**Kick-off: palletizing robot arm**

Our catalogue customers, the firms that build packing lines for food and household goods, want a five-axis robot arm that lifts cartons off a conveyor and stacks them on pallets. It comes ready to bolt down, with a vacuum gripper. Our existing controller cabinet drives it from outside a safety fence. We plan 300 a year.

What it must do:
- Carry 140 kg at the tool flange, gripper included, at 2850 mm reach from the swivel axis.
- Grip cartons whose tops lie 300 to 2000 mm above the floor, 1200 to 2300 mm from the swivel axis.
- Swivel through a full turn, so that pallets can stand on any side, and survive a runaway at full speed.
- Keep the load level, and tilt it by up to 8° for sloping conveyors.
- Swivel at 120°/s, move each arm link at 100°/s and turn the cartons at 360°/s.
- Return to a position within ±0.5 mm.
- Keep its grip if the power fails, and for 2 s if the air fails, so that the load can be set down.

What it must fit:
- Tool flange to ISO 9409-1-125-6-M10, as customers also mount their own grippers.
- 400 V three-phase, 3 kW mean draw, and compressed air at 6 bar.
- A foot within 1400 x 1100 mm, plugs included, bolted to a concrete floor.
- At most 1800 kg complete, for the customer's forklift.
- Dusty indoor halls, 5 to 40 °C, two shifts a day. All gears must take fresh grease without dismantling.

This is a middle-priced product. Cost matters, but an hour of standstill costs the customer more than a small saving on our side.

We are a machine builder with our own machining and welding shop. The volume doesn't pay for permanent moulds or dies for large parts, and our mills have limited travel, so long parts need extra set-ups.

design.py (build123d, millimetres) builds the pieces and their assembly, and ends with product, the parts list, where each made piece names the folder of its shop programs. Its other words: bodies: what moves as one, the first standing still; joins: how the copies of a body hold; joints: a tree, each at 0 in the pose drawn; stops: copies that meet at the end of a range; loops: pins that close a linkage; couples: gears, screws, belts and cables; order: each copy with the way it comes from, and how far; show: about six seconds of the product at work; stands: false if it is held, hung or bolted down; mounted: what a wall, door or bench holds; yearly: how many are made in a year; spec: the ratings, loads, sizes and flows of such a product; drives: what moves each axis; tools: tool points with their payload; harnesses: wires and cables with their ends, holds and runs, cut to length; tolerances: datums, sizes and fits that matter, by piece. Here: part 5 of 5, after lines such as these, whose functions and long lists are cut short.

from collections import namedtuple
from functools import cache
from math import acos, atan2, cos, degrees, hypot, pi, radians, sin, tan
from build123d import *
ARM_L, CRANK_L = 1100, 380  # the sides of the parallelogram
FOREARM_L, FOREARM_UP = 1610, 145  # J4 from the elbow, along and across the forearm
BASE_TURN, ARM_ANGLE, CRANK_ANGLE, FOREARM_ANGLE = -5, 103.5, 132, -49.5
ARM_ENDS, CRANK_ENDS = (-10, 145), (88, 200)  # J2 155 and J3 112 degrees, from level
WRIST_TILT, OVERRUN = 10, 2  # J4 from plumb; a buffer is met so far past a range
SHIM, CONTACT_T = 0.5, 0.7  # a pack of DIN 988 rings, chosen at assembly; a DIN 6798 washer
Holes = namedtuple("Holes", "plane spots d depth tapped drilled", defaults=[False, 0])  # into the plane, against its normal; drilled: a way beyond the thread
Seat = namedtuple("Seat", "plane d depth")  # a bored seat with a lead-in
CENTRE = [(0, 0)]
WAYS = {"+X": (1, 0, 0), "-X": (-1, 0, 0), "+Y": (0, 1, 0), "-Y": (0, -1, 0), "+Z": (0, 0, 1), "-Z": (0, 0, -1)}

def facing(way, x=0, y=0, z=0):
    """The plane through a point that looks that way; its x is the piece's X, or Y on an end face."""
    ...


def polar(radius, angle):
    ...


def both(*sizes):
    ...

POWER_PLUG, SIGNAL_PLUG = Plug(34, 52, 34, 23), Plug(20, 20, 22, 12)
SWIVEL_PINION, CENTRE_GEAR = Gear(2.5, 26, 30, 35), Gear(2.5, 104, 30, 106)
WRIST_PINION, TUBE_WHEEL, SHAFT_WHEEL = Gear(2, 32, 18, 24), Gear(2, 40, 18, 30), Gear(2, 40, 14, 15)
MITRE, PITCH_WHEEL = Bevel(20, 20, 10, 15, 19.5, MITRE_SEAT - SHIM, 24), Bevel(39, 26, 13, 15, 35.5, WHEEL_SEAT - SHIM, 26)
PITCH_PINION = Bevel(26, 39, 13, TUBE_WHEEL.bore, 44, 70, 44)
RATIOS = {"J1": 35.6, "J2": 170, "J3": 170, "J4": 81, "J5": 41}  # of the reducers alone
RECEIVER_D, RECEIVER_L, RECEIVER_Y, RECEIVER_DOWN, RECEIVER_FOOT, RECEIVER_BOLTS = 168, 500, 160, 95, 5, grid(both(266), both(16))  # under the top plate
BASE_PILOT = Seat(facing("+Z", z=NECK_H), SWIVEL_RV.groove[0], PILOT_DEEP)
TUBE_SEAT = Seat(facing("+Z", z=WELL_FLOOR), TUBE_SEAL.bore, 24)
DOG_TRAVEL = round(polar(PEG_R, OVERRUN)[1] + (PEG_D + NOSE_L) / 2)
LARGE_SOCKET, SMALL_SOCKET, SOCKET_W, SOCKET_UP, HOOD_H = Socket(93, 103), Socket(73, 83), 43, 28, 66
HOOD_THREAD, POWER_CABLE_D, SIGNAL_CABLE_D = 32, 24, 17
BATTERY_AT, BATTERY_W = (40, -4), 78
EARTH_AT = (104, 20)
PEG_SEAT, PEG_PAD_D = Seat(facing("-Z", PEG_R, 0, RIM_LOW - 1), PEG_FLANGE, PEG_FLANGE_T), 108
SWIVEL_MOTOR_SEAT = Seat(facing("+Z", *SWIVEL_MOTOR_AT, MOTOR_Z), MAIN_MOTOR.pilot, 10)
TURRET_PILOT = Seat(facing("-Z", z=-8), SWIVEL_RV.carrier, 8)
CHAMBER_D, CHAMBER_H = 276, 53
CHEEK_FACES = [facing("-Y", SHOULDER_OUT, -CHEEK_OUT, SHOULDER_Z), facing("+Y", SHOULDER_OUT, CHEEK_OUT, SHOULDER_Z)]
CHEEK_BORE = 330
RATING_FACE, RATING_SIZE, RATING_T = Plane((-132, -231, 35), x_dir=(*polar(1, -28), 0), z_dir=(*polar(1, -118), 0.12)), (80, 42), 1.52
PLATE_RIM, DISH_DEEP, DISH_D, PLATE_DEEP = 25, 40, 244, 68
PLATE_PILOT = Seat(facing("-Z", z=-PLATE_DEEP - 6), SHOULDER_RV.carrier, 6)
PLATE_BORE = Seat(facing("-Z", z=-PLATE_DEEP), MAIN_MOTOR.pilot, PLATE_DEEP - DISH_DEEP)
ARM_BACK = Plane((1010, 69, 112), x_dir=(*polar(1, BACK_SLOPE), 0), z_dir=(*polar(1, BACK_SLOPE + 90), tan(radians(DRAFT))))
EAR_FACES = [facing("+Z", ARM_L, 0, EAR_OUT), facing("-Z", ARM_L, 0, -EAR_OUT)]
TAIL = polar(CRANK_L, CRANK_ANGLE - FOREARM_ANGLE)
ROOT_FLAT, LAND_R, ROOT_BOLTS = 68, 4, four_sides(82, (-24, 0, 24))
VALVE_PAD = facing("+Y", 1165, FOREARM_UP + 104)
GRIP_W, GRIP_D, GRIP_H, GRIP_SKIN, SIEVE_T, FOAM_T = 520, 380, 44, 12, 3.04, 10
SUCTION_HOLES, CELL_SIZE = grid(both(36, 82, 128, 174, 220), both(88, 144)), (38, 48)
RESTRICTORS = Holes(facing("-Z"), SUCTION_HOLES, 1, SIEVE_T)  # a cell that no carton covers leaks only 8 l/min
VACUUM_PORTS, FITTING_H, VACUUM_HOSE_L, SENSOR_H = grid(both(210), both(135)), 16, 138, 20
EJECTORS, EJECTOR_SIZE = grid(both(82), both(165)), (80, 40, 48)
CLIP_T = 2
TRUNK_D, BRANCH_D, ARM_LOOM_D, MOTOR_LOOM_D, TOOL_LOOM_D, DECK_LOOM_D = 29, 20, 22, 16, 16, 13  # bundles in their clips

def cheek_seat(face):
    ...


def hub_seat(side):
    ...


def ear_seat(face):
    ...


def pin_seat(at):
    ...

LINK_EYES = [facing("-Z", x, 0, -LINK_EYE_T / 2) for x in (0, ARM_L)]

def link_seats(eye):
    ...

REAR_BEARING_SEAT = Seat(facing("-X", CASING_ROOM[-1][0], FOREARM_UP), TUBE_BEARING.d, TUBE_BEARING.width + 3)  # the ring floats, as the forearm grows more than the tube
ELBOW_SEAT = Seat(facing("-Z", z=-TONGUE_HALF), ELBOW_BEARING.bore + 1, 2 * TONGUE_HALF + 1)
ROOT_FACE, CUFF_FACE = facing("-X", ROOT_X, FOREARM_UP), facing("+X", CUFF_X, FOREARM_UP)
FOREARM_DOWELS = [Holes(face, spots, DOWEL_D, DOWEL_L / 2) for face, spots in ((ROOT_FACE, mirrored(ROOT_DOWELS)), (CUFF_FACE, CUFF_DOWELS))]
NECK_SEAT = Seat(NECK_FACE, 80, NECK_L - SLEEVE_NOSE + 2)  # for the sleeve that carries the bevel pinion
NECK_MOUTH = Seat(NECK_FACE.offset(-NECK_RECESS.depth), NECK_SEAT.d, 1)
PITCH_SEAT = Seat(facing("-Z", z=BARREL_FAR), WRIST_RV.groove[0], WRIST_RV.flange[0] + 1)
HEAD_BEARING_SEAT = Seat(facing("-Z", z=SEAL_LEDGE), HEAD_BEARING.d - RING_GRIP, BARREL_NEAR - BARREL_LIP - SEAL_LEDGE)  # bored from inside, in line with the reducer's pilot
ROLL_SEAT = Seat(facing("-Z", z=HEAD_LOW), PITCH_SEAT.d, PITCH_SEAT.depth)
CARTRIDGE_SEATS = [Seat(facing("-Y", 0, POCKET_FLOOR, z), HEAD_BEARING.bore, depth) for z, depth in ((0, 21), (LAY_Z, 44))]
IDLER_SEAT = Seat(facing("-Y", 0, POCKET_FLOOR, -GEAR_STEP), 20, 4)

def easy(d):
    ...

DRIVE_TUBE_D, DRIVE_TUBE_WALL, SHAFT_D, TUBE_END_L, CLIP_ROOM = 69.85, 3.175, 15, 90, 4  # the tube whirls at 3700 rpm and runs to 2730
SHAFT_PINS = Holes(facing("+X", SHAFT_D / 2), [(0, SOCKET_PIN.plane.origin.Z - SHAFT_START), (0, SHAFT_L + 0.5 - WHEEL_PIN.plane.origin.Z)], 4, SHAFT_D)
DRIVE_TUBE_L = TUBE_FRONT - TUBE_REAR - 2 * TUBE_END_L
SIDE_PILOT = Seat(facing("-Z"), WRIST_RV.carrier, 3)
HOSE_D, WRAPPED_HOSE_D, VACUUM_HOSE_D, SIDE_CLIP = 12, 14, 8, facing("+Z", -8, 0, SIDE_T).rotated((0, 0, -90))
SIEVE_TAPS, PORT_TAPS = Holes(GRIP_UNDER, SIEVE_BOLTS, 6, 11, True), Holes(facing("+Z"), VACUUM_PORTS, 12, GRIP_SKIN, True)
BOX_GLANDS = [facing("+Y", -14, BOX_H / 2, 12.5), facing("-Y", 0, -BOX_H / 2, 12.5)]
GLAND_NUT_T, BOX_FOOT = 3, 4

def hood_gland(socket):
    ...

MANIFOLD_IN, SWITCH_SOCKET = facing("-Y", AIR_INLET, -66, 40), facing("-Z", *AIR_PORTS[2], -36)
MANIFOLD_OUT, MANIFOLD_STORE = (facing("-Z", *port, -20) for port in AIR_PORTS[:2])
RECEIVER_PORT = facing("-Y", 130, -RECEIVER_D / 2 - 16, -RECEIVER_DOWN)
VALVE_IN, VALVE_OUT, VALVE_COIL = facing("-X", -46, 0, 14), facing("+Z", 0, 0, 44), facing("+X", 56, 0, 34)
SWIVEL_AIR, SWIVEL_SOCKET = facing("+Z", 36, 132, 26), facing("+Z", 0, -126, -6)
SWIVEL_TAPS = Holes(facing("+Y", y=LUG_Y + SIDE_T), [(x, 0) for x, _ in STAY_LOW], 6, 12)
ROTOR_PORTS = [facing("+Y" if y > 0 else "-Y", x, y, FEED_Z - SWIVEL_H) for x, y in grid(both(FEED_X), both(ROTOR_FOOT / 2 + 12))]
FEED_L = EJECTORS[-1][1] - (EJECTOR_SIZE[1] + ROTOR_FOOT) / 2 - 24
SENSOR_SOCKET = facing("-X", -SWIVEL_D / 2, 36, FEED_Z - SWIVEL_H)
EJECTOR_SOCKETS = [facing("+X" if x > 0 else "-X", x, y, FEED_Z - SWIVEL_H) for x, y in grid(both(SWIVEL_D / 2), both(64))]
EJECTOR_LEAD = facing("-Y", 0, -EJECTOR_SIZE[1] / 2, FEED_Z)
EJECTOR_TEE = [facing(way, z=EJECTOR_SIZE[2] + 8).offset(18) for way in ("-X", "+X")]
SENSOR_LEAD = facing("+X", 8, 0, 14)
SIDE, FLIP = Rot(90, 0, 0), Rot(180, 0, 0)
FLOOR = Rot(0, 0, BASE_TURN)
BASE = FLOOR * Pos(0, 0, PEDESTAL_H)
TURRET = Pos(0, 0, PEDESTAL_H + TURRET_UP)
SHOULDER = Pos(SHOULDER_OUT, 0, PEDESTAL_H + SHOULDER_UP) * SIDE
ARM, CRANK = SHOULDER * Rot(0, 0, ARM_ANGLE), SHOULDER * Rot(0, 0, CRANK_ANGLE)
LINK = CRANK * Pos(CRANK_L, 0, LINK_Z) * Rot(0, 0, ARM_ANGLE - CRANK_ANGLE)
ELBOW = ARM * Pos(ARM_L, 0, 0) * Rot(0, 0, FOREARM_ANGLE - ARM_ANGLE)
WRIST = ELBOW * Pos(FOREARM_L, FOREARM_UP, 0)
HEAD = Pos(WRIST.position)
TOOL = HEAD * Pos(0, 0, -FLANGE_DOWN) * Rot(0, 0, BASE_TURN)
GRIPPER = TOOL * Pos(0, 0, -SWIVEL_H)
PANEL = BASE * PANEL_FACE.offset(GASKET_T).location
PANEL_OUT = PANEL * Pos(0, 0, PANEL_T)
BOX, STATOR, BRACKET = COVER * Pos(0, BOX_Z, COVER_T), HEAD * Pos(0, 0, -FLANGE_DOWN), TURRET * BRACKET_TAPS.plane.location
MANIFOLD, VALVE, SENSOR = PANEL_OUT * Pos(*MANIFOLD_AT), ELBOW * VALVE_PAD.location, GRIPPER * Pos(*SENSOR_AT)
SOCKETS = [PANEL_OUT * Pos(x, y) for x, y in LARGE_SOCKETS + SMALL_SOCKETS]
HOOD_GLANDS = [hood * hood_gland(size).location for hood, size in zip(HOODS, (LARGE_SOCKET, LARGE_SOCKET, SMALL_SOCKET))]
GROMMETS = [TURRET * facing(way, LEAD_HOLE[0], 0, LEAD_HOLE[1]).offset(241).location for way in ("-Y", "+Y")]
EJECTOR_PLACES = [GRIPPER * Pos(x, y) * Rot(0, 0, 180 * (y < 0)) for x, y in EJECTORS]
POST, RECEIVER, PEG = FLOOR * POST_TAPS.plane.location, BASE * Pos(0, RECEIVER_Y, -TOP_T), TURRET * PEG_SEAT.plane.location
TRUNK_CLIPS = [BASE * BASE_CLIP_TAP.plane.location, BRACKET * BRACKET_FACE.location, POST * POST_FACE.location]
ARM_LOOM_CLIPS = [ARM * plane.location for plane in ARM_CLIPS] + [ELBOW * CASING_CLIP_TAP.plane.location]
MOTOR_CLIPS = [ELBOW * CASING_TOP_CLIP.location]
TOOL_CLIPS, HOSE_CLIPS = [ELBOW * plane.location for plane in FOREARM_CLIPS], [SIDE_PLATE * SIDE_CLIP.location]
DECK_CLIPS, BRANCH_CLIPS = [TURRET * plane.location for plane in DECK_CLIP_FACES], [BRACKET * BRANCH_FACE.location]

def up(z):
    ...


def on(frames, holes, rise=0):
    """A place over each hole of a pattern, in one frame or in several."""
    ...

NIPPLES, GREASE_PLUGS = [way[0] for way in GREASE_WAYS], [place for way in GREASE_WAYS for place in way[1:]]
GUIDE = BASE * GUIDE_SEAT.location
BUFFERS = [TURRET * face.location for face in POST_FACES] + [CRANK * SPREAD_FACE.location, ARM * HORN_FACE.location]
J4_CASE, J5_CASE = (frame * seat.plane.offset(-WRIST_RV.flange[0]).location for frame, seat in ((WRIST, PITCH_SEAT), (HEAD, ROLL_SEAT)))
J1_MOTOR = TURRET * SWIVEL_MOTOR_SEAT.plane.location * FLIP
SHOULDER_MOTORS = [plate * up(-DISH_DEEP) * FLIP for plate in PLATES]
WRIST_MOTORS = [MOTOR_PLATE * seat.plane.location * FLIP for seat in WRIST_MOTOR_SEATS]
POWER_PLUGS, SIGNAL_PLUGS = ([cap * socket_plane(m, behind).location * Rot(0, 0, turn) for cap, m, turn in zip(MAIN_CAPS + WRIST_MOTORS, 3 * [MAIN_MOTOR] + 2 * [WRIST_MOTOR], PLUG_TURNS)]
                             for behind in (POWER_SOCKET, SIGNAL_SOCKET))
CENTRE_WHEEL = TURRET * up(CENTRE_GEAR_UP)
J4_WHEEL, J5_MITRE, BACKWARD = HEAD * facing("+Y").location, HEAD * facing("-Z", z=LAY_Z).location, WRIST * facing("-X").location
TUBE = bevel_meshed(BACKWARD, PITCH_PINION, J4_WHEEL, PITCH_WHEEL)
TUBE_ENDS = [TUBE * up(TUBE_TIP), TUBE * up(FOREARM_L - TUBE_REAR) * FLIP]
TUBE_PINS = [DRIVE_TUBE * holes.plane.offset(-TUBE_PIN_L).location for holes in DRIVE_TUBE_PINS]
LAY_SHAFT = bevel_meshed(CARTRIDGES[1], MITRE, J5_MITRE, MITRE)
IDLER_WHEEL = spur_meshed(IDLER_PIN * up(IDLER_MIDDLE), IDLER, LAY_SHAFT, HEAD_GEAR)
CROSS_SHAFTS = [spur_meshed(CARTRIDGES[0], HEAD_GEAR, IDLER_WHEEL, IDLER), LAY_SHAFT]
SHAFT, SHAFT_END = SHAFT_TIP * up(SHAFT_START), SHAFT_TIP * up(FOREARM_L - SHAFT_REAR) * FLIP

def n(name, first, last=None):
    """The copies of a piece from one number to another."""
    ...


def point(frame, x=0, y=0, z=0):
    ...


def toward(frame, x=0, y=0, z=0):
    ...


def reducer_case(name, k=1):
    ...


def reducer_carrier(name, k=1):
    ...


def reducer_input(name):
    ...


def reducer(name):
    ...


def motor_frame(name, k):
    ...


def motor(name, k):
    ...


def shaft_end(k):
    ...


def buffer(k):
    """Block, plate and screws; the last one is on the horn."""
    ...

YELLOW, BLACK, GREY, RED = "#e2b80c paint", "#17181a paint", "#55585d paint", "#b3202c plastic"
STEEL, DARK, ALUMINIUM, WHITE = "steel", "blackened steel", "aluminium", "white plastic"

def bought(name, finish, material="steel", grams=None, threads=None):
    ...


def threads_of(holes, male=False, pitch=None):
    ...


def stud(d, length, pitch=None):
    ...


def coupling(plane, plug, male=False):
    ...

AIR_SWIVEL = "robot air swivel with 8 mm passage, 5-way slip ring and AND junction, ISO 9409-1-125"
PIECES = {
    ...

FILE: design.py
    "Large socket": bought("heavy-duty bulkhead socket 16 B, 500 V, four modules: 3 x 4 poles of 40 A, 8 poles of 16 A (motors), or 40 poles of 10 A (encoders)", GREY, "aluminium", 260),
    "Small socket": bought("heavy-duty bulkhead socket 10 B, 18 poles, 500 V 16 A", GREY, "aluminium", 200),
    **{f"{name} plug": bought(f"heavy-duty hood plug {size} B, side entry", GREY, "aluminium", 330, threads_of(Holes(hood_gland(socket).offset(-34), CENTRE, HOOD_THREAD, 9), pitch=1.5))
       for name, size, socket in (("Large", 16, LARGE_SOCKET), ("Small", 10, SMALL_SOCKET))},
    **{f"{name} gland": bought(f"nickel-plated cable gland M32 for {d} mm cable", "chrome", "brass", 110, stud(HOOD_THREAD, 8, 1.5))
       for name, d in (("Power", POWER_CABLE_D), ("Plug", SIGNAL_CABLE_D))},
    "Box gland": bought("polyamide cable gland M12", "grey plastic", "PA6", 4, stud(12, 8, 1.5)),
    "Gland nut": bought("gland locknut M12 x 1.5", "chrome", "brass", threads=threads_of(Holes(Plane.XY, CENTRE, 12, GLAND_NUT_T), pitch=1.5)),
    "Power plug": bought("right-angle motor plug M23, 6 pins to 6 mm2, 630 V 28 A", "black plastic", "zinc", 140, coupling(Plane.XY, POWER_PLUG)),
    "Encoder plug": bought("right-angle encoder plug M12, 8 pins", "black plastic", "zinc", 30, coupling(Plane.XY, SIGNAL_PLUG)),
    "Battery box": bought("panel battery box with lid, 0.5 A fuse and four 1.5 V D cells, for the encoders", "black plastic", "plastic", 700),
    "Air manifold": bought("air manifold with filter regulator, 10 bar 2000 l/min, pressure switch 24 V with M8 socket, and non-return valve", ALUMINIUM, "aluminium", 680),
    "Air receiver": bought("air receiver 10 l, 11 bar, with feet and drain cock", BLACK, "steel", 5500),
    "Solenoid valve": bought("piloted 3/2 solenoid valve, 1300 l/min, normally open, 24 V 2 W, with M8 socket", "grey plastic", "aluminium", 220),
    "Air swivel stator": bought(AIR_SWIVEL, ALUMINIUM, "aluminium", 1300, threads_of(SWIVEL_TAPS)),
    "Air swivel rotor": bought(AIR_SWIVEL, ALUMINIUM, "aluminium", 2500),
    "Ejector": bought("vacuum ejector 6 bar 190 l/min with non-return valve, vacuum switch and 24 V 1 W release valve, normally sucking", "#aebbd6 plastic", "plastic", 180),
    "Vacuum fitting": bought("push-in fitting M12 for 8 mm hose", "#aebbd6 plastic", "brass", 20, stud(12, 8)),
    "Carton sensor": bought("photoelectric sensor 24 V, PNP, with lead", "#c8326e plastic", "plastic", 30),
}


def cross_shaft(k):
    return [f"Cross shaft-{k}", f"Head gear-{k}", f"Mitre gear-{k}", f"Shaft shim-{k + 1}", *n("Shaft key", 2 * k - 1, 2 * k), *n("Small bearing inner", 2 * k - 1, 2 * k), *shaft_end(k), *shaft_end(k + 4)]


def link_pin(k):
    return [f"Link pin-{k}", f"Link spacer-{k}", f"Pin washer-{k}", f"Pin screw-{k}", f"Pin screw-{k + 2}", *n("Link bearing cone", 2 * k - 1, 2 * k)]


def wrist_rotor(k):
    return [f"Wrist {part}-{k}" for part in ("motor rotor", "pinion", "pinion washer", "pinion screw")]


BODIES = {
    "base": ["Base-1"],
    "dog": ["Stop dog-1"],
    "turret": ["Turret-1", "Tube seal-1", "Stop peg-1", *n("Peg screw", 1, 8), "Harness bracket-1", "Main motor guard-1", "Trunk clip-2", "Clip screw-2", "Rating plate-1",
               *n("Deck clip", 1, 3), "Branch clip-1", *n("Clip screw", 13, 16), *reducer_carrier("J1"),
               *reducer_carrier("Shoulder", 1), *reducer_carrier("Shoulder", 2), *motor_frame("Main", 1), *motor_frame("Main", 2), *motor_frame("Main", 3),
               *n("Turret screw", 1, 18), *[copy for k in (1, 2, 3, 4) for copy in buffer(k)], *n("Bracket screw", 1, 2), *n("Grommet", 1, 2), *n("Shoulder plate", 1, 2), *n("Cheek screw", 1, 28),
               *n("Carrier screw", 1, 40), *n("Main motor screw", 1, 12), *n("Power plug", 1, 3), *n("Encoder plug", 1, 3), *n("Grease nipple", 1, 3), "Grease plug-1"],
    "lower arm": ["Lower arm-1", *reducer_case("Shoulder", 1), *n("Hub screw", 1, 24), *n("Blanking screw", 1, 5), *n("Elbow seal", 1, 2), *n("Elbow bearing cup", 1, 2),
                  *n("Elbow shim", 1, 2), *n("Elbow cap", 1, 2), *n("Elbow cap screw", 1, 12), *n("Arm clip", 1, 2), *n("Clip screw", 4, 5), *n("Grease plug", 3, 4), *buffer(6)],
    "crank": ["Crank-1", *reducer_case("Shoulder", 2), *n("Hub screw", 25, 48), *link_pin(1), *n("Grease plug", 5, 6), *buffer(5)],
    "rear link": ["Rear link-1", *n("Link bearing cup", 1, 4), *n("Link seal", 1, 2), *n("Link shim", 1, 2), *n("Link cap", 1, 2), *n("Link cap screw", 1, 8)],
    "forearm": ["Elbow casing-1", "Forearm-1", "Wrist housing-1", "Elbow shaft-1", "Motor plate-1", "Neck sleeve-1", "Head bearing outer-1", "Drain plug-1", "Solenoid valve-1",
                *link_pin(2), "Elbow spacer-1", *n("End plate", 1, 2), *n("Elbow screw", 1, 12), *n("Elbow bearing cone", 1, 2), *n("Motor plate dowel", 1, 2), *n("Motor plate screw", 1, 6),
                *motor_frame("Wrist", 1), *motor_frame("Wrist", 2), *n("Wrist motor screw", 1, 8), *n("Power plug", 4, 5), *n("Encoder plug", 4, 5),
                *n("Root screw", 1, 12), *n("Neck screw", 1, 8), *n("Tube bearing outer", 1, 2), *reducer_case("J4"), *n("Wrist case screw", 1, 8),
                "Arm clip-3", "Motor clip-1", *n("Forearm clip", 1, 4), *n("Clip screw", 6, 11), *n("Valve screw", 1, 2), "Grease nipple-4", *n("Grease plug", 7, 8),
                "Head seal-1", "Pinion shim-1", "Sleeve circlip-1", "Sleeve O-ring-1", *n("Sleeve screw", 1, 6), *n("Drive seal", 1, 2), *n("Forearm dowel", 1, 4), *n("Root washer", 1, 12)],
    "wrist": ["Wrist head-1", "Side plate-1", "Head bearing inner-1", "Idler pin-1", "Idler spacer-1", *n("Idler screw", 1, 4), *shaft_end(7), "Wrist cover-1", "Hose clip-1", "Clip screw-12",
              "Tool box-1", "Tool box lid-1", "Tool board-1", "Air swivel stator-1", "Swivel stay-1", *reducer_carrier("J4"), *reducer_case("J5"),
              *n("Grease nipple", 5, 7), *n("Grease plug", 9, 10), *n("Side plate dowel", 1, 2), *n("Cross seal", 1, 2), *n("Snap ring", 1, 2),
              *n("Side plate screw", 1, 8), *n("Cartridge", 1, 2), *n("Cartridge screw", 1, 4), *n("Small bearing outer", 1, 4), *n("Small bearing inner", 5, 6),
              *n("Cover screw", 1, 8), *n("Wrist case screw", 9, 16), *n("Wrist output screw", 1, 12), *n("Box screw", 1, 4), *n("Board screw", 1, 4),
              *n("Box gland", 1, 2), *n("Gland nut", 1, 2), *n("Lid screw", 1, 4), *n("Stay screw", 1, 4)],
    "flange": ["Tool flange-1", "Flange dowel-1", "Air swivel rotor-1", "Gripper body-1", "Suction plate-1", "Foam pad-1", "Carton sensor-1", *reducer_carrier("J5"),
               *n("Wrist output screw", 13, 24), *n("Gripper screw", 1, 6), *n("Sole screw", 1, 12), *n("Ejector", 1, 4), *n("Vacuum fitting", 1, 4), *n("Ejector screw", 1, 10)],
    "centre gear": ["Centre gear-1", *reducer_input("J1"), *n("Centre gear screw", 1, 12)],
    "J1 rotor": ["Main motor rotor-1", "Swivel pinion-1", "Swivel pinion washer-1", "Swivel pinion screw-1"],
    "J2 rotor": ["Main motor rotor-2", "Shoulder reducer input-1", "Input gear screw-1"],
    "J3 rotor": ["Main motor rotor-3", "Shoulder reducer input-2", "Input gear screw-2"],
    "J4 input": [*reducer_input("J4"), "Bevel wheel-1", "Shaft shim-5", "Shaft key-5", *shaft_end(4)],
    "drive tube": ["Drive tube-1", "Tube nose-1", "Tube end-1", "Tube wheel-1", "Bevel pinion-1", "Nose bearing-1", "Nose seal-1", "Shaft seal-1", "Thrust bearing outer-1", "Nose circlip-1",
                   *n("Tube pin", 1, 8), *[copy for name in ("Steady bush", "Steady bearing", "Tube bearing inner", "Tube key", "Needle bearing", "Gear circlip") for copy in n(name, 1, 2)]],
    "J4 rotor": wrist_rotor(1),
    "J5 input": [*reducer_input("J5"), "Mitre gear-3", "Shaft shim-4", "Shaft key-6", *shaft_end(3)],
    "lay shaft": cross_shaft(2),
    "idler": ["Idler-1", "Snap ring-3", *n("Small bearing outer", 5, 6)],
    "cross shaft": cross_shaft(1),
    "drive shaft": ["Drive shaft-1", "Mitre shaft-1", "Shaft wheel-1", "Shaft mitre-1", "Shaft shim-1", "Shaft key-7", "Thrust bearing inner-1", "Journal circlip-1",
                    *shaft_end(8), *n("Cross pin", 1, 2)],
    "J5 rotor": wrist_rotor(2),
}

ABOVE, BELOW, NEAR, FAR = WAYS["+Z"], WAYS["-Z"], WAYS["-Y"], WAYS["+Y"]
AHEAD, BEHIND, OUTSIDE = toward(ELBOW, 1), toward(ELBOW, -1), toward(PANEL, z=1)
J2_RANGE = [ARM_ANGLE - end for end in reversed(ARM_ENDS)]
J3_RANGE = [end - CRANK_ANGLE for end in CRANK_ENDS]
SQUARE = 90 + ARM_ANGLE - CRANK_ANGLE  # J2 and J3 together, when crank and lower arm stand square


def hinge(name, carrier, body, frame, axis, **more):
    return {"name": name, "type": "hinge", "on": carrier, "moves": body, "at": point(frame), "axis": axis, **more}


JOINTS = [
    hinge("J1", "base", "turret", TURRET, ABOVE, range=[BASE_TURN - 90, BASE_TURN + 270]),
    {"name": "dog", "type": "slide", "on": "base", "moves": "dog", "at": point(GUIDE), "axis": toward(GUIDE, 1), "range": both(DOG_TRAVEL), "holds_by": "load"},
    hinge("J2", "turret", "lower arm", SHOULDER, FAR, range=J2_RANGE, after={"J3": SQUARE - sum(J2_RANGE) / 2}),
    hinge("J3", "turret", "crank", SHOULDER, NEAR, range=J3_RANGE, after={"J2": SQUARE - sum(J3_RANGE) / 2}),
    hinge("elbow", "lower arm", "forearm", ELBOW, NEAR),
    hinge("link pivot", "crank", "rear link", LINK, NEAR),
    hinge("J4", "forearm", "wrist", HEAD, FAR, range=[J3_RANGE[0] - WRIST_TILT, J3_RANGE[1] + WRIST_TILT], after={"J2": 30}),
    hinge("J5", "wrist", "flange", TOOL, BELOW, range=[-360, 360]),
    *[hinge(body, carrier, body, frame, axis) for body, carrier, frame, axis in (
        ("centre gear", "turret", CENTRE_WHEEL, ABOVE), ("J1 rotor", "turret", J1_MOTOR, ABOVE),
        ("J2 rotor", "turret", SHOULDER_MOTORS[0], FAR), ("J3 rotor", "turret", SHOULDER_MOTORS[1], NEAR),
        ("J4 input", "forearm", J4_CASE, FAR), ("drive tube", "forearm", TUBE_ENDS[0], BEHIND), ("J4 rotor", "forearm", WRIST_MOTORS[0], BEHIND),
        ("J5 input", "wrist", J5_CASE, BELOW), ("lay shaft", "wrist", LAY_SHAFT, NEAR), ("idler", "wrist", IDLER_WHEEL, NEAR),
        ("cross shaft", "wrist", HEAD, NEAR), ("drive shaft", "forearm", SHAFT, BEHIND), ("J5 rotor", "forearm", WRIST_MOTORS[1], BEHIND))],
]


def geared(follower, driver, wheel, pinion, ratio):
    return {"follows": follower, "drive": driver, "ratio": ratio, "between": [wheel, pinion]}


def reduced(follower, joint, name, output, sign, k=1):
    return {**geared(follower, joint, f"{name} reducer input-{k}", f"{name} reducer {output}-{k}", sign * RATIOS[joint]), "unit": True}


COUPLES = [
    reduced("centre gear", "J1", "J1", "carrier", 1),
    geared("J1 rotor", "centre gear", "Swivel pinion-1", "Centre gear-1", -CENTRE_GEAR.teeth / SWIVEL_PINION.teeth),
    reduced("J2 rotor", "J2", "Shoulder", "case", -1),
    reduced("J3 rotor", "J3", "Shoulder", "case", -1, 2),
    reduced("J4 input", "J4", "J4", "carrier", 1),
    geared("drive tube", "J4 input", "Bevel pinion-1", "Bevel wheel-1", -PITCH_WHEEL.teeth / PITCH_PINION.teeth),
    geared("J4 rotor", "drive tube", "Wrist pinion-1", "Tube wheel-1", -TUBE_WHEEL.teeth / WRIST_PINION.teeth),
    reduced("J5 input", "J5", "J5", "carrier", 1),
    geared("lay shaft", "J5 input", "Mitre gear-2", "Mitre gear-3", -1),
    geared("idler", "lay shaft", "Idler-1", "Head gear-2", -1),
    geared("cross shaft", "idler", "Head gear-1", "Idler-1", -1),
    geared("drive shaft", "cross shaft", "Shaft mitre-1", "Mitre gear-1", -1),
    geared("J5 rotor", "drive shaft", "Wrist pinion-2", "Shaft wheel-1", -SHAFT_WHEEL.teeth / WRIST_PINION.teeth),
]


def joined(how, copies, others):
    """Each copy with its partner, or all of them with one."""
    return [[copy, other, how] for copy, other in zip(copies, [others] * len(copies) if isinstance(others, str) else others)]


def twice(copies):
    return [copy for copy in copies for _ in range(2)]


LEGS, GUSSETS, RAILS = n("Leg", 1, 4), n("Gusset", 1, 4), n("Long rail", 1, 2) + n("Short rail", 1, 2)
CAPS, HOOD_PLUGS = n("Main motor cap", 1, 3) + n("Wrist motor cap", 1, 2), [*n("Large plug", 1, 2), "Small plug-1"]
PANEL_SOCKETS, TUBE_PLUGS = [*n("Large socket", 1, 2), "Small socket-1"], ["Tube nose-1", "Tube end-1"]
JOINS = [
    *joined("weld", LEGS + GUSSETS, "Floor plate-1"),
    *joined("weld", GUSSETS, LEGS),
    *joined("weld", 2 * RAILS[:2] + twice(RAILS[2:]), 2 * LEGS),
    *joined("weld", LEGS + RAILS, "Top plate-1"),
    *joined("press", TUBE_PLUGS + n("Tube pin", 1, 8), "Drive tube-1"),
    *joined("press", n("Steady bearing", 1, 2), n("Steady bush", 1, 2)),
    *joined("press", ["Cable tube-1", "Tube seal-1", "Head seal-1", "Flange dowel-1"], ["Base-1", "Turret-1", "Wrist housing-1", "Tool flange-1"]),
    *joined("press", n("Link pin", 1, 2), ["Crank-1", "Elbow casing-1"]),
    *joined("press", n("Forearm dowel", 1, 4), "Forearm-1"),
    *joined("press", n("Side plate dowel", 1, 2), "Wrist head-1"),
    *joined("press", ["Head bearing outer-1", "Head bearing inner-1"], ["Wrist housing-1", "Cartridge-1"]),
    *joined("press", n("Cross pin", 1, 2), "Drive shaft-1"),
    *joined("press", [*n("Grommet", 1, 2), "Tube bush-1"], ["Turret-1", "Turret-1", "Cable tube-1"]),
    *joined("press", n("Elbow bearing cone", 1, 2), "Elbow shaft-1"),
    *joined("press", n("Elbow bearing cup", 1, 2) + n("Elbow seal", 1, 2), "Lower arm-1"),
    *joined("press", n("Link bearing cone", 1, 4), twice(n("Link pin", 1, 2))),
    *joined("press", n("Link bearing cup", 1, 4) + n("Link seal", 1, 2), "Rear link-1"),
    *joined("press", n("Motor plate dowel", 1, 2), "Elbow casing-1"),
    *joined("press", [*n("Tube bearing inner", 1, 2), "Bevel pinion-1", "Tube wheel-1"], 2 * TUBE_PLUGS),
    *joined("press", ["Nose bearing-1", "Nose seal-1", "Thrust bearing outer-1"], "Tube nose-1"),
    *joined("press", [*n("Needle bearing", 1, 2), "Shaft seal-1"], "Tube end-1"),
    *joined("press", ["Thrust bearing inner-1", *n("Drive seal", 1, 2), *n("Cross seal", 1, 2)], ["Mitre shaft-1", "Neck sleeve-1", "Elbow casing-1", *n("Cartridge", 1, 2)]),
    *joined("press", n("Small bearing inner", 1, 6), twice([*n("Cross shaft", 1, 2), "Idler pin-1"])),
    *joined("press", n("Small bearing outer", 1, 6), twice([*n("Cartridge", 1, 2), "Idler-1"])),
    *joined("snap", HOOD_PLUGS, PANEL_SOCKETS),
    *joined("glue", ["Foam pad-1", "Rating plate-1"], ["Suction plate-1", "Turret-1"]),
    *joined("glue", n("Dog buffer", 1, 2), "Stop guide-1"),
    *[[*buffer(k + 1)[:2], "glue"] for k in range(len(BUFFERS))],
]


# ---------------------------------------------------------------- order of assembly
def put(copies, way=None, travel=150, **more):
    copies = [copies] if isinstance(copies, str) else copies
    return {"put": copies, **({"from": way, "travel": travel} if way else {}), **more}


def in_turn(way, travel, *steps):
    return [put(copies, way, travel) for copies in steps]


def group(name, *steps):
    return {"group": name, "steps": list(steps)}


def moved(way, length):
    return [length * v for v in way]


def bearing(name, k, rings=("inner", "outer")):
    return [f"{name} bearing {ring}-{k}" for ring in rings]


def clipped(name, k, screw, frame):
    return in_turn(toward(frame, z=1), 20, f"{name} clip-{k}", f"Clip screw-{screw}")


def one_by_one(name, places, first, last, travel=20):
    return [put(f"{name}-{k}", toward(places[k - 1], z=1), travel) for k in range(first, last + 1)]


def greased(nipples, plugs):
    return one_by_one("Grease nipple", NIPPLES, *nipples) + one_by_one("Grease plug", GREASE_PLUGS, *plugs)


def buffer_steps(k):
    return in_turn(toward(BUFFERS[k - 1], z=1), 70, buffer(k)[:2], buffer(k)[2:])


def shoulder_steps(k, link, outward, inward, extras, lift):
    return [
        *in_turn(outward, 120, f"Shoulder plate-{k}", [*n("Cheek screw", 14 * k - 13, 14 * k), f"Grease nipple-{k + 1}"]),
        group(link.lower(), put(f"{link}-1"), *extras, *in_turn(outward, 160, reducer_case("Shoulder", k) + reducer_carrier("Shoulder", k), n("Hub screw", 24 * k - 23, 24 * k)),
              put(n("Grease plug", 2 * k + 1, 2 * k + 2), inward, 30)),
        put(f"@{link.lower()}", path=[moved(inward, 48), lift]),
        put(n("Carrier screw", 20 * k - 19, 20 * k), outward, 120),
    ]


def elbow_steps():
    """Both cones are pressed on while the shaft's ends are bare, each against an anvil on the other end. Then the shaft is clamped, and the caps set the preload."""
    sides = list(enumerate((NEAR, FAR), 1))
    return [*[step for k, way in sides for step in in_turn(way, 120, f"Elbow seal-{k}", bearing("Elbow", k, TAPER))],
            *[step for k, way in sides for step in in_turn(way, 120, f"End plate-{k}", n("Elbow screw", 6 * k - 5, 6 * k))],
            *[step for k, way in sides for step in in_turn(way, 120, f"Elbow shim-{k}", f"Elbow cap-{k}", n("Elbow cap screw", 6 * k - 5, 6 * k))]]


def pivot_steps(k):
    return in_turn(FAR, 100, bearing("Link", 2 * k - 1, TAPER), f"Link spacer-{k}", bearing("Link", 2 * k, TAPER), f"Pin washer-{k}", f"Pin screw-{k + 2}",
                   f"Link shim-{k}", f"Link cap-{k}", n("Link cap screw", 4 * k - 3, 4 * k))


def cartridge_steps(k):
    return [
        group(f"cross shaft {k}", put(f"Cross shaft-{k}"), put(bearing("Small", 2 * k), NEAR, 40)),
        group(f"cartridge {k}", put(f"Cartridge-{k}"), *in_turn(FAR, 90, f"@cross shaft {k}", f"Cross seal-{k}", bearing("Small", 2 * k - 1), f"Snap ring-{k}", f"Shaft shim-{k + 1}"),
              *[put(f"Shaft key-{key}", path=[toward(CROSS_SHAFTS[k - 1], 4), moved(way, 40)]) for key, way in ((2 * k - 1, FAR), (2 * k, NEAR))],
              *in_turn(NEAR, 90, f"Head gear-{k}", *shaft_end(k + 4)), *in_turn(FAR, 40, f"Mitre gear-{k}", *shaft_end(k))),
        *in_turn(NEAR, 130, f"@cartridge {k}", n("Cartridge screw", 2 * k - 1, 2 * k)),
    ]


TAPER = ("cone", "cup")
# The flat joints of the grease chambers are bedded on liquid gasket; the chambers are filled through their nipples at the end.
ORDER = [
    put("Floor plate-1"),
    *in_turn(ABOVE, 600, LEGS, GUSSETS, RAILS, "Top plate-1"),
    put("Air receiver-1", path=[moved(BELOW, 200), toward(FLOOR, y=-RECEIVER_Y), toward(FLOOR, 900)]),
    *[put(n("Receiver screw", k, k + 1), path=[moved(BELOW, 220), toward(FLOOR, out)]) for k, out in zip((1, 3), both(500))],
    group("post", put("Trunk post-1"), *clipped("Trunk", 3, 3, TRUNK_CLIPS[2])),
    *in_turn(ABOVE, 40, "@post", n("Bracket screw", 3, 4)),
    group("base", put("Base-1"), put("Cable tube-1", ABOVE), *clipped("Trunk", 1, 1, TRUNK_CLIPS[0])),
    *in_turn(ABOVE, 300, "@base", n("Foot washer", 1, 8), n("Foot screw", 1, 8), reducer("J1"), n("J1 case screw", 1, 24), "Centre gear-1", n("Centre gear screw", 1, 12)),
    group("guide", put("Stop guide-1"), put(n("Dog buffer", 1, 2), BELOW, 40)),
    *in_turn(ABOVE, 100, "Stop dog-1", "@guide", n("Guide screw", 1, 4)),
    group("turret", put("Turret-1"), *in_turn(BELOW, 150, ["Tube seal-1", "Stop peg-1"], n("Peg screw", 1, 8))),
    *in_turn(ABOVE, 600, "@turret", n("Turret screw", 1, 18)),
    *greased((1, 1), (1, 2)),
    *[step for k in (1, 2, 3, 4) for step in buffer_steps(k)],
    put("Tube bush-1", ABOVE, 30),
    put("Rating plate-1", toward(TURRET * RATING_FACE.location, z=1), 20),
    *[step for k in (1, 2, 3) for step in clipped("Deck", k, k + 12, DECK_CLIPS[k - 1])],
    group("J1 motor", put([*motor("Main", 1), "Main motor guard-1"]), *in_turn(BELOW, 100, "Swivel pinion-1", "Swivel pinion washer-1", "Swivel pinion screw-1")),
    *in_turn(ABOVE, 600, "@J1 motor", [*n("Main motor screw", 1, 2), "Main motor screw-4"]),
    put("Main motor screw-3", path=[moved(ABOVE, 60), moved(WAYS["-X"], 500)]),
    *shoulder_steps(1, "Lower arm", NEAR, FAR, buffer_steps(6), moved(ABOVE, 500)),
    *shoulder_steps(2, "Crank", FAR, NEAR, [put("Link pin-1", FAR, 60), put("Pin screw-1", NEAR, 60)], toward(CRANK, *polar(700, 40))),
    *buffer_steps(5),
    group("bracket", put("Harness bracket-1"), *clipped("Trunk", 2, 2, TRUNK_CLIPS[1]), *clipped("Branch", 1, 16, BRANCH_CLIPS[0])),
    put("@bracket", path=[moved(ABOVE, 15), moved(WAYS["+X"], 450)]),
    put(n("Bracket screw", 1, 2), ABOVE, 40),
    *[group(f"J{k + 1} motor", put(motor("Main", k + 1)), *in_turn(way, 120, f"Shoulder reducer input-{k}", f"Input gear screw-{k}")) for k, way in ((1, FAR), (2, NEAR))],
    *in_turn(NEAR, 340, "@J2 motor", n("Main motor screw", 5, 8), "Grommet-1"),
    *in_turn(FAR, 340, "@J3 motor", n("Main motor screw", 9, 12), "Grommet-2"),
    group("casing", put("Elbow casing-1"), put("Link pin-2", FAR, 60), put("Pin screw-2", NEAR, 90), put(n("Motor plate dowel", 1, 2), BEHIND, 30)),
    put("@casing", toward(ELBOW, y=1), 250),
    put("Elbow shaft-1", NEAR, 320),
    put("Elbow spacer-1", FAR, 120),
    *elbow_steps(),
    group("rear link", put("Rear link-1"), put(n("Link seal", 1, 2), NEAR, 20)),
    put("@rear link", FAR, 100),
    *pivot_steps(1),
    *pivot_steps(2),
    group("forearm", put("Forearm-1"), put(n("Forearm dowel", 1, 2), BEHIND, 30), put(n("Forearm dowel", 3, 4), AHEAD, 30)),
    *in_turn(AHEAD, 50, "@forearm", *n("Root washer", 1, 12), *n("Root screw", 1, 12)),
    *[group(f"steady {k}", put(f"Steady bush-{k}"), put(f"Steady bearing-{k}", BEHIND, 20)) for k in (1, 2)],
    group("tube end", put("Tube end-1"), put("Needle bearing-1", BEHIND, 20), *in_turn(AHEAD, 30, "Needle bearing-2", "Shaft seal-1")),
    group("mitre shaft", put("Mitre shaft-1"), *in_turn(AHEAD, 160, bearing("Thrust", 1), "Journal circlip-1")),
    group("tube nose", put("Tube nose-1"), put("Nose bearing-1", AHEAD, 20), *in_turn(BEHIND, 170, "Nose seal-1", "@mitre shaft", "Nose circlip-1", "Drive shaft-1"),
          put("Cross pin-1", toward(SHAFT, 1), 50)),
    group("neck sleeve", put("Neck sleeve-1"), put(["Drive seal-1", "Sleeve O-ring-1"], AHEAD, 40)),
    group("drive line", put("Drive tube-1"), *in_turn(BEHIND, 540, "@steady 2", "@tube end"), put("@steady 1", AHEAD, 540), put("@tube nose", AHEAD, 1650),
          *one_by_one("Tube pin", TUBE_PINS, 1, 8), *in_turn(AHEAD, 180, "@neck sleeve", bearing("Tube", 1), "Sleeve circlip-1"),
          put("Tube key-1", path=[toward(TUBE, 4), moved(AHEAD, 60)]), *in_turn(AHEAD, 60, "Bevel pinion-1", "Gear circlip-1", "Shaft shim-1"), put("Shaft key-7", toward(SHAFT, 1), 20),
          *in_turn(AHEAD, 40, "Shaft mitre-1", *shaft_end(8)), put("Pinion shim-1", AHEAD, 180)),
    group("J4 reducer", put(reducer("J4")), put("Shaft shim-5", NEAR, 40), put("Shaft key-5", path=[toward(J4_WHEEL, 4), moved(NEAR, 30)]),
          *in_turn(NEAR, 40, "Bevel wheel-1", *shaft_end(4))),
    # The bevel mesh is tried here, on the bench; for another shim the reducer and the drive line are unscrewed whole, and nothing is pulled
    group("wrist housing", put("Wrist housing-1"), *in_turn(FAR, 120, bearing("Head", 1), "Head seal-1"), put("@drive line", BEHIND, 180),
          put(n("Sleeve screw", 1, 6), BEHIND, 30), *in_turn(FAR, 120, "@J4 reducer", n("Wrist case screw", 1, 8))),
    put("@wrist housing", AHEAD, 1600),
    *in_turn(AHEAD, 42, *n("Neck screw", 1, 8)),
    *in_turn(BEHIND, 90, "Drive seal-2", bearing("Tube", 2)),
    put("Tube key-2", path=[toward(TUBE, 4), moved(BEHIND, 90)]),
    *in_turn(BEHIND, 80, "Tube wheel-1", "Gear circlip-2", "Shaft wheel-1"),
    put("Cross pin-2", path=[toward(SHAFT, 27), moved(NEAR, 70), moved(BEHIND, 60)]),  # turned to the grease outlet, it is driven through that
    *in_turn(BEHIND, 50, "Motor plate-1", n("Motor plate screw", 1, 6)),
    *[group(f"J{k + 3} motor", put(motor("Wrist", k)), *in_turn(AHEAD, 60, *wrist_rotor(k)[1:])) for k in (1, 2)],
    put("@J4 motor", path=[moved(BEHIND, 5.5), moved(NEAR, 8), moved(BEHIND, 90)]),
    *in_turn(BEHIND, 270, "@J5 motor", n("Wrist motor screw", 1, 8)),
    *in_turn(FAR, 40, "Side plate-1", n("Wrist output screw", 1, 12)),
    group("head", put("Wrist head-1"), *greased((6, 7), (9, 10))),
    put("@head", BELOW, 200),
    *cartridge_steps(1),
    *in_turn(FAR, 40, n("Side plate screw", 1, 8), n("Side plate dowel", 1, 2)),
    *cartridge_steps(2),

    group("idler wheel", put("Idler-1"), *in_turn(FAR, 30, "Snap ring-3", bearing("Small", 5))),
    group("idler", put("Idler pin-1"), *in_turn(NEAR, 30, "@idler wheel", "Idler spacer-1", bearing("Small", 6), *shaft_end(7))),
    *in_turn(NEAR, 60, "@idler", n("Idler screw", 1, 4), "Wrist cover-1", n("Cover screw", 1, 8)),
    group("J5 reducer", put(reducer("J5")), put("Shaft shim-4", ABOVE, 40), put("Shaft key-6", path=[toward(J5_MITRE, 4), moved(ABOVE, 30)]),
          *in_turn(ABOVE, 40, "Mitre gear-3", *shaft_end(3))),
    *in_turn(BELOW, 80, "@J5 reducer", n("Wrist case screw", 9, 16), "Tool flange-1", n("Wrist output screw", 13, 24), "Flange dowel-1"),
    *greased((4, 5), (7, 8)),
    put("Drain plug-1", NEAR, 20),
    put(n("Blanking screw", 1, 5), toward(ARM * ARM_BACK.location, z=1), 20),
    group("gripper", put("Gripper body-1"), *in_turn(ABOVE, 70, [*n("Ejector", 1, 4), *n("Vacuum fitting", 1, 4), "Carton sensor-1"], n("Ejector screw", 1, 10)),
          *in_turn(BELOW, 40, "Suction plate-1", n("Sole screw", 1, 12), "Foam pad-1")),
    *in_turn(BELOW, 110, ["Air swivel stator-1", "Air swivel rotor-1"], "@gripper", n("Gripper screw", 1, 6)),
    put("Swivel stay-1", FAR, 10),
    put(n("Stay screw", 1, 4), FAR, 20),
    group("tool box", put("Tool box-1"), put("Box gland-1", ABOVE, 20), put("Box gland-2", BELOW, 20), put("Gland nut-1", BELOW, 10), put("Gland nut-2", ABOVE, 10),
          *in_turn(NEAR, 30, "Tool board-1", n("Board screw", 1, 4))),
    *in_turn(NEAR, 40, "@tool box", n("Box screw", 1, 4)),
    *in_turn(toward(VALVE, z=1), 60, "Solenoid valve-1", n("Valve screw", 1, 2)),
    *[step for k in (1, 2, 3) for step in clipped("Arm", k, k + 3, ARM_LOOM_CLIPS[k - 1])],
    *clipped("Motor", 1, 7, MOTOR_CLIPS[0]),
    *[step for k in (1, 2, 3, 4) for step in clipped("Forearm", k, k + 7, TOOL_CLIPS[k - 1])],
    *clipped("Hose", 1, 12, HOSE_CLIPS[0]),
    *[put(f"{name} plug-{k + 1}", toward(place, z=1), 20) for name, places in (("Encoder", SIGNAL_PLUGS), ("Power", POWER_PLUGS)) for k, place in enumerate(places)],
    put("Panel gasket-1", OUTSIDE, 20),
    group("panel", put("Connector panel-1"),
          *in_turn(OUTSIDE, 80, [*PANEL_SOCKETS, "Battery box-1", "Air manifold-1", "Contact washer-9"], [*n("Socket screw", 1, 16), *n("Manifold screw", 1, 2), "Earth screw-1"])),
    *in_turn(OUTSIDE, 100, "@panel", n("Contact washer", 1, 8), n("Panel screw", 1, 8), HOOD_PLUGS),
    put(["Power gland-1", *n("Plug gland", 1, 2)], BELOW, 15),
    *in_turn(NEAR, 20, "Tool box lid-1", n("Lid screw", 1, 4)),
]


# ---------------------------------------------------------------- wiring
# The robot works behind a fence. The controller stands in its own cabinet; its stop button and gate switch open the contactor before the amplifiers, and the brakes fall in.
#   400 V 3~, amplifiers 1 to 3 (23 A, 57 A peak) -> socket RM, three 4-pole modules of 40 A -> 6 mm2 -> J1, J2 and J3 motors
#   400 V 3~, amplifiers 4 and 5 (8 A, 18 A peak) -> socket RM, one 8-pole module of 16 A -> 1.5 mm2 -> J4 and J5 motors
#   24 V, five brake outputs (1.3 A each)          -> socket EE -> 0.5 mm2, insulated like the phases -> brakes
#   5 V (0.3 A each) and serial inputs             -> socket RP -> screened pairs -> encoders; 6 V from the battery box keeps their turn counts
#   24 V 1 A, two outputs and two inputs           -> socket EE -> screened cable -> plug pair on the forearm -> tool board -> valve coil, and
#                                                     through a fuse of 0.5 A and the slip ring the ejectors and the carton sensor
#   24 V 10 mA, one input                          -> socket RP -> pressure switch on the manifold's inlet
#   air 6 bar -> manifold with non-return valve and receiver -> hose of 8 bore -> valve -> swivel -> four ejectors (5 bar at 760 l/min) -> four suction chambers
# Without 24 V the gripper goes on sucking. RELEASE blows the cartons off; GRIP says that all four chambers hold.
def end(copy, by, frame, **more):
    """A cable's end that leaves along the frame's z."""
    return {"on": copy, "by": by, "at": point(frame), "out": toward(frame, z=1), **more}


def motor_end(k, name, places, plug, by, **more):
    return end(CAPS[k], by, places[k] * facing("+X", plug.tail, 0, plug.rise).location, drawn=f"{name} plug-{k + 1}", keyed="by the coding of its insert", **more)


def clip(name, k, frames, bundle):
    return {"by": f"{name} clip-{k}", "at": point(frames[k - 1], z=bundle / 2 + CLIP_T), "along": toward(frames[k - 1], 1)}


def hose(start, finish, d=HOSE_D, colour="black"):
    return {"kind": f"{colour} PU hose {d}x{round(0.65 * d)}", "d": d, "from": start, "to": finish}


def single(name, start, finish, way, after="Lid screw-1", **cable):
    return {"name": name, "after": after, "ends": {"a": start, "b": finish}, "runs": [["a", *way, "b"]], "cables": [{"from": "a", "to": "b", **cable}]}


def on_the_floor(x, y, d):
    return {"by": "open", "at": point(FLOOR, x, y, d / 2 + 1), "out": toward(FLOOR, y=1)}


MOTOR_PINS = {"U": 1, "V": 2, "PE": 3, "BK+": 4, "BK-": 5, "W": 6}  # M23 power insert, 5 + PE: the third contact leads and is bonded to the shell


def motor_wires(k):
    size, amps = (6, 23) if k < 3 else (1.5, 8)
    cores = [(phase, "black", amps) for phase in "UVW"] + [("PE", "green-yellow", 0)]
    power = [[f"J{k + 1}_{net}", f"RM.{4 * k + pin}", f"M{k + 1}.{MOTOR_PINS[net]}", f"{size} mm2 flex ETFE 600 V {colour}", load] for pin, (net, colour, load) in enumerate(cores, 1)]
    return power + [[f"J{k + 1}_{pole}", f"EE.{2 * k + pin}", f"M{k + 1}.{MOTOR_PINS[pole]}", "0.5 mm2 flex ETFE 600 V black", 1.3] for pin, pole in enumerate(("BK+", "BK-"), 1)]


def screened(start, before, finish, cores):
    """Three twisted pairs; the screen's drain wire has a pin at each end. before: the pins at the start that others take."""
    colours = ("red", "black", "brown", "grey", "white", "blue", "drain")
    return {"kind": "3x2x0.25 screened twisted pair torsion robot cable 600 V", "d": 5, "from": start, "to": finish,
            "cores": [[net, str(before + pin), str(pin), colour, amps] for pin, ((net, amps), colour) in enumerate(zip([*cores, ("SCREEN", 0)], colours), 1)]}


def encoder_cable(k):
    return screened("RP", 7 * k, f"P{k + 1}", [("+5V", 0.3), ("0V", 0.3), ("+6V", 0.01), ("0VB", 0.01), (f"J{k + 1}_RD", 0.02), (f"J{k + 1}_XRD", 0.02)])


def covered(*way, cover="sleeve"):
    return {"via": list(way), "cover": cover}


TOOL_NETS = {"J1": ("+24V", "GND", "VALVE", "RELEASE", "SENSE", "GRIP", "SCREEN"), "J2": ("VALVE", "GND"), "J3": ("+24VF", "GND", "RELEASE", "SENSE", "GRIP")}  # the tool board's sockets
M8_PINS = {"AIR_24V": 1, "AIR_OK": 4, "VALVE": 4, "GND": 3}  # of pressure switch and valve coil, IEC 61076-2-104
INSERTS = {name: {"by": f"heavy-duty {pins}", "amps": amps, "fitted_in_place": True} for name, pins, amps in (("RM", 20, 40), ("RP", 40, 10), ("EE", 18, 16))}
TOOL_JOINT = ELBOW * facing("+X", VALVE_PAD.origin.X, FOREARM_UP + 126, -23).location  # where the wrist's harness is plugged on
BOX_WAYS = [BOX * gland.offset(14).location for gland in BOX_GLANDS]
ARM_HARNESS = {
    "name": "Mechanical unit",
    "after": "Power plug-5",
    "ends": {
        **{name: end(HOOD_PLUGS[k], frame=SOCKETS[k] * up(-16) * FLIP, drawn=PANEL_SOCKETS[k], **insert) for k, (name, insert) in enumerate(INSERTS.items())},
        "cells": end("Battery box-1", "lead", PANEL_OUT * Pos(*BATTERY_AT, -56) * FLIP, row=toward(PANEL, 1), pitch=2),
        "air": end("Air manifold-1", "fitting", MANIFOLD * MANIFOLD_OUT.location),
        "switch": end("Air manifold-1", "M8 4", MANIFOLD * SWITCH_SOCKET.location),
        **{f"M{k + 1}": motor_end(k, "Power", POWER_PLUGS, POWER_PLUG, "M23 6", mm2=6, fitted_in_place=k in (1, 2)) for k in range(5)},  # two inserts pass a cheek before their shells go on
        **{f"P{k + 1}": motor_end(k, "Encoder", SIGNAL_PLUGS, SIGNAL_PLUG, "M12 8") for k in range(5)},
        "feed": end("Solenoid valve-1", "fitting", VALVE * VALVE_IN.location),
        "X1": end("Solenoid valve-1", "M12 8", TOOL_JOINT * FLIP, mates="Wrist.X1"),
    },
    "holds": {
        **{f"t{k}": clip("Trunk", k, TRUNK_CLIPS, TRUNK_D) for k in (1, 2, 3)},
        **{f"a{k}": clip("Arm", k, ARM_LOOM_CLIPS, ARM_LOOM_D) for k in (1, 2, 3)},
        "a4": clip("Motor", 1, MOTOR_CLIPS, MOTOR_LOOM_D),
        **{f"f{k}": clip("Forearm", k, TOOL_CLIPS, TOOL_LOOM_D) for k in (1, 2, 3)},
        **{f"d{k}": clip("Deck", k, DECK_CLIPS, DECK_LOOM_D) for k in (1, 2, 3)},
        "s1": clip("Branch", 1, BRANCH_CLIPS, BRANCH_D),
        **{f"g{k + 1}": {"by": f"Grommet-{k + 1}", "at": point(place, z=-8), "along": toward(place, z=1)} for k, place in enumerate(GROMMETS)},
        "y1": {"at": point(TURRET, -262, -92, 205), "along": [0.1, 0.45, -0.89]},
    },
    "runs": [
        *[covered(name, length, "t1") for name, length in (("RM", 300), ("RP", 255), ("EE", 225), ("cells", 180))],
        ["air", 290, "t1"],
        covered("switch", 280, "t1"),
        covered("t1", 880, point(BASE, 0, -105, 20), point(FLOOR, 0, -165, 220), point(FLOOR, 0, -85, 62), "t3"),
        # From the post to the bracket the cores lie loose and greased in a wide braid, 1065 along the axis.
        # They are clamped untwisted with J1 in the middle of its range: 170 degrees a metre each way
        covered("t3", 1095, point(BASE, z=230), point(TURRET, 12, 0, 80), "t2", cover="braid"),
        covered("t2", 265, point(TURRET, 75, 0, 372), point(TURRET, 110, 0, 330), "s1"),
        covered("s1", 225, point(TURRET, 66, 30, 125), "d1"),
        covered("d1", 385, point(TURRET, -80, 62, 105), point(TURRET, -150, 45, 140), point(TURRET, -235, -20, 150), "y1"),
        covered("y1", 130, "M1"),
        ["y1", 105, "P1"],
        *[run for k, side in ((1, -1), (2, 1)) for run in (
            covered("s1", 176 + 3 * side, f"d{k + 1}"),
            covered(f"d{k + 1}", 175, f"g{k}"),
            covered(f"g{k}", 250, f"M{k + 1}"), [f"g{k}", 245, f"P{k + 1}"])],
        covered("t2", 505, point(TURRET, 80, -6, 420), point(TURRET, 240, -6, 460), "a1"),
        covered("a1", 820, point(ARM, 330, -76, 14), point(ARM, 480, -72, 10), point(ARM, 700, -60, -60), point(ARM, 860, -38, -135), "a2"),
        covered("a2", 332, point(ARM, ARM_L + 10, -25, -200), "a3"),
        covered("a3", 300, point(ELBOW, -20, 285, -90), "a4", cover="spiral"),
        *[run for k in (4, 5) for run in (covered("a4", 240, f"M{k}"), ["a4", 215, f"P{k}"])],
        covered("a3", 490, point(ELBOW, 30, 262, -110), point(ELBOW, 170, 240, -20), "f1", 335, "f2", 331, "f3"),
        ["f3", 125, "feed"],
        ["f3", 135, "X1"],
    ],
    "wires": [
        *[wire for k in range(5) for wire in motor_wires(k)],
        *[[net, f"cells.{2 * k + pin}", f"RP.{7 * k + pin + 2}", f"AWG26 {colour}", 0.01] for k in range(5) for pin, net, colour in ((1, "+6V", "red"), (2, "0VB", "black"))],
        *[[net, f"switch.{M8_PINS[net]}", f"RP.{35 + pin}", f"AWG24 {colour}", 0.01] for pin, net, colour in ((1, "AIR_24V", "brown"), (2, "AIR_OK", "black"))],
    ],
    "cables": [*map(encoder_cable, range(5)), screened("EE", 10, "X1", [(net, 0.5) for net in TOOL_NETS["J1"][:-1]]), hose("air", "feed")],
}
WRIST_HARNESS = {
    "name": "Wrist",
    "after": "Power plug-5",
    "ends": {
        "X1": end("Solenoid valve-1", "M12 8", TOOL_JOINT, mates="Mechanical unit.X1"),
        "switched": end("Solenoid valve-1", "fitting", VALVE * VALVE_OUT.location),
        "coil": end("Solenoid valve-1", "M8 4", VALVE * VALVE_COIL.location),
        "swivel": end("Air swivel stator-1", "fitting", STATOR * SWIVEL_AIR.location),
        "ring": end("Air swivel stator-1", "M8 5", STATOR * SWIVEL_SOCKET.location),
        **{ref: {"board": "Tool board-1", "ref": ref, "fitted_in_place": True} for ref in TOOL_NETS},
    },
    "holds": {
        "f4": clip("Forearm", 4, TOOL_CLIPS, TOOL_LOOM_D),
        "h1": clip("Hose", 1, HOSE_CLIPS, HOSE_D),
        **{f"b{k + 1}": {"by": f"Box gland-{k + 1}", "at": point(place), "along": toward(place, z=1)} for k, place in enumerate(BOX_WAYS)},
    },
    "runs": [
        covered("X1", 128, "f4"),
        covered("coil", 73, "f4"),
        ["switched", 205, point(ELBOW, 1200, 335, 10), "f4"],
        covered("f4", 375, point(WRIST, -130, 135, 70), "b1", cover="white spiral"),
        covered("f4", 520, point(WRIST, -110, 165, -110), "h1", cover="white spiral"),
        ["h1", 195, "swivel"],
        ["b1", 80, "J1"],
        ["b1", 80, "J2"],
        ["J3", 80, "b2"],
        covered("b2", 37, "ring", cover="spiral"),
    ],
    "wires": [[net, f"{far}.{M8_PINS[net] if far == 'coil' else pin}", f"{ref}.{pin}", "AWG24 flex black", 0.5]
              for ref, far in (("J1", "X1"), ("J2", "coil"), ("J3", "ring")) for pin, net in enumerate(TOOL_NETS[ref], 1)],
    "cables": [hose("switched", "swivel")],
}
EARTH_LUG = PANEL_OUT * Pos(*EARTH_AT, CONTACT_T) * SIDE
SENSOR_CABLE = {"kind": "ready-made sensor cable", "d": 3.5, "amps": 0.1}
HARNESSES = [
    ARM_HARNESS,
    WRIST_HARNESS,
    *[single(f"{name} cable", end(PANEL_SOCKETS[k], frame=HOOD_GLANDS[k] * up(-40), drawn=HOOD_PLUGS[k], **insert), on_the_floor(x, -760, d), [860],
             kind="grey ready-made robot cable", d=d, amps=amps)
      for k, ((name, insert), x, d, amps) in enumerate(zip(INSERTS.items(), (-215, 60, -130), (POWER_CABLE_D, SIGNAL_CABLE_D, SIGNAL_CABLE_D), (23, 1.5, 1.3)))],
    single("Air supply", end("Air manifold-1", "fitting", MANIFOLD * MANIFOLD_IN.location), on_the_floor(250, -760, 16), [900, point(FLOOR, 225, -440, 470)], **hose("a", "b", 16, "grey")),
    single("Receiver hose", end("Air manifold-1", "fitting", MANIFOLD * MANIFOLD_STORE.location), end("Air receiver-1", "fitting", RECEIVER * RECEIVER_PORT.location),
           [540, point(BASE, 125, -90, 0)], "Power plug-5", **hose("a", "b")),
    {"name": "Earth lead", "ends": {"a": end("Earth screw-1", "ring M6", EARTH_LUG, row=OUTSIDE), "b": on_the_floor(-40, -760, 7)},
     "runs": [["a", 905, point(FLOOR, 70, -410, 600), point(FLOOR, 10, -470, 400), "b"]], "wires": [["PE", "a.1", "b.1", "10 mm2 green-yellow"]]},
    *[single(f"Ejector feed {k + 1}", end("Air swivel rotor-1", "fitting", TOOL * port.location), end(f"Ejector-{k + 1}", "fitting", TOOL * port.offset(FEED_L).location * FLIP), [FEED_L],
             "Gripper screw-1", **hose("a", "b", 6, "white")) for k, port in enumerate(ROTOR_PORTS)],
    *[single(f"Vacuum hose {k + 1}", end(f"Ejector-{k + 1}", "fitting", ejector * EJECTOR_TEE[x * y > 0].location), end(f"Vacuum fitting-{k + 1}", "fitting", port * up(FITTING_H)),
             [VACUUM_HOSE_L], **hose("a", "b", VACUUM_HOSE_D, "white")) for k, ((x, y), ejector, port) in enumerate(zip(EJECTORS, EJECTOR_PLACES, on(GRIPPER, PORT_TAPS)))],
    single("Sensor lead", end("Carton sensor-1", "mould", SENSOR * SENSOR_LEAD.location), end("Air swivel rotor-1", "M8 3", TOOL * SENSOR_SOCKET.location), [155], **SENSOR_CABLE),
    *[single(f"Ejector lead {k + 1}", end(f"Ejector-{k + 1}", "mould", ejector * EJECTOR_LEAD.location), end("Air swivel rotor-1", "M8 4", TOOL * socket.location), [135], **SENSOR_CABLE)
      for k, (ejector, socket) in enumerate(zip(EJECTOR_PLACES, EJECTOR_SOCKETS))],
]


def drive(joint, name, k, rated, peak, speed, **more):
    return {"joint": joint, "by": [f"{name} motor stator-{k}", f"{name} motor rotor-{k}"], "rated": rated, "peak": peak, "speed": speed, "brake": True, **more}


def pose(swivel, arm, crank, roll, seconds):
    """J4 turns with J3, so that the gripper stays level."""
    return {"move": {"J1": swivel, "J2": arm, "J3": crank, "J4": crank, "J5": roll}, "seconds": seconds}


def on_face(plane, x, y=0):
    return point(plane.location, x, y)


def fitted(*seats, spigots=(), datums=(), position=0.1):
    """Bores to size; with datums, also true to them."""
    true = {"position": position} if datums else {}
    bores = [{"at": point(s.plane.location, z=-min(s.depth - 1, 9)), "d": s.d, "size": "H7" if s.d <= 100 else "H8", "ra": 1.6, **true} for s in seats]
    return {"general": "ISO 2768-mK", "features": bores + [{"at": at, "size": "h8", "ra": 1.6} for at in spigots], **({"datums": list(datums)} if datums else {})}


def seated(seat):
    """The face round a pilot, and the pilot, as datums."""
    return [on_face(seat.plane, seat.d / 2 + 3), on_face(seat.plane.offset(-2), seat.d / 2)]


TOLERANCES = {
    "Base": fitted(BASE_PILOT, TUBE_SEAT),
    "Turret": fitted(TURRET_PILOT, SWIVEL_MOTOR_SEAT, PEG_SEAT, *map(cheek_seat, CHEEK_FACES), datums=[[0, CHAMBER_D / 2 + 6, 0], [TURRET_PILOT.d / 2, 0, -4]]),
    "Shoulder plate": fitted(PLATE_PILOT, PLATE_BORE, spigots=[[easy(CHEEK_BORE), 0, -PLATE_RIM - 8]]),
    "Lower arm": fitted(hub_seat(1), *map(ear_seat, EAR_FACES)),
    "Crank": fitted(hub_seat(-1), pin_seat((CRANK_L, 0))),
    "Rear link": fitted(*[link_seats(eye)[0] for eye in LINK_EYES]),
    "Elbow casing": fitted(ELBOW_SEAT, REAR_BEARING_SEAT, pin_seat(TAIL)),
    "Forearm": fitted(*[Seat(holes.plane.shift_origin(holes.plane.from_local_coords(spot)), holes.d, holes.depth) for holes in FOREARM_DOWELS for spot in holes.spots],
                      datums=[on_face(ROOT_FACE, ROOT_FLAT)], position=0.13),
    "Wrist housing": fitted(NECK_SEAT._replace(plane=NECK_MOUTH.plane), PITCH_SEAT, HEAD_BEARING_SEAT, datums=seated(PITCH_SEAT), position=0.04),
    "Wrist head": fitted(ROLL_SEAT, IDLER_SEAT, *CARTRIDGE_SEATS, datums=seated(CARTRIDGE_SEATS[0]), position=0.05),
    "Side plate": fitted(SIDE_PILOT, datums=seated(SIDE_PILOT), position=0.05),
    "Drive tube": {"general": "ISO 2768-mK", "datums": [[DRIVE_TUBE_D / 2 - 1, 0, 0]], "features": [{"at": [DRIVE_TUBE_D / 2 - 1, 0, DRIVE_TUBE_L], "place": 0.2}]},
    "Drive shaft": {"general": "ISO 2768-mK", "datums": [[0, 0, 0]], "features": [{"at": on_face(SHAFT_PINS.plane.offset(-4), *spot), "d": SHAFT_PINS.d, "position": 0.5} for spot in SHAFT_PINS.spots]},
    "together": [["Wrist head", "Side plate"]],
}
SUCTION = {"of": "air", "bar": 0.6, "in": point(GRIPPER, *SUCTION_HOLES[-1], -GRIP_H - 1), "out": point(GRIPPER, *VACUUM_PORTS[-1], FITTING_H - 4), "bore": RESTRICTORS.d}

product = {
    "name": "Five-axis palletizing robot arm, 140 kg",
    "yearly": 300,
    "pieces": PIECES,
    "bodies": BODIES,
    "joins": JOINS,
    "joints": JOINTS,
    "loops": [{"between": ["rear link", "forearm"], "at": point(LINK, ARM_L), "axis": NEAR}],
    "couples": COUPLES,
    "stops": [{"joint": "dog", "at": at, "between": ["Stop dog-1", f"Dog buffer-{k}"]} for k, at in enumerate(both(DOG_TRAVEL), 1)],
    "drives": [
        drive("J1", "Main", 1, 3136, 7840, 140),
        drive("J2", "Main", 2, 4900, 12250, 115),
        drive("J3", "Main", 3, 4900, 12250, 135),
        drive("J4", "Wrist", 1, 412, 1029, 135),
        {**drive("J5", "Wrist", 2, 412, 1029, 420), "with": "J4"},
    ],
    "tools": [{"on": "Tool flange-1", "at": point(TOOL), "payload_kg": 140}],
    "harnesses": HARNESSES,
    "tolerances": TOLERANCES,
    "order": ORDER,
    "show": [pose(0, 8, 22, 0, 0.8), pose(90, 40, 30, 90, 1.3), pose(90, 62, 4, 90, 0.8), pose(90, 30, 60, 90, 1), pose(0, 10, 24, 0, 1.3), pose(0, 0, 0, 0, 0.8)],
    "stands": False,
    "mounted": ["Floor plate-1"],
    # 1200 kg of robot; pedestal (385 kg) and gripper (20 kg) are estimates
    "spec": {"grams": 1605000, "volts": 400, "watts": 3000, "flows": [SUCTION], "mates": [["Tool flange-1", "PCD 125"]]},
}
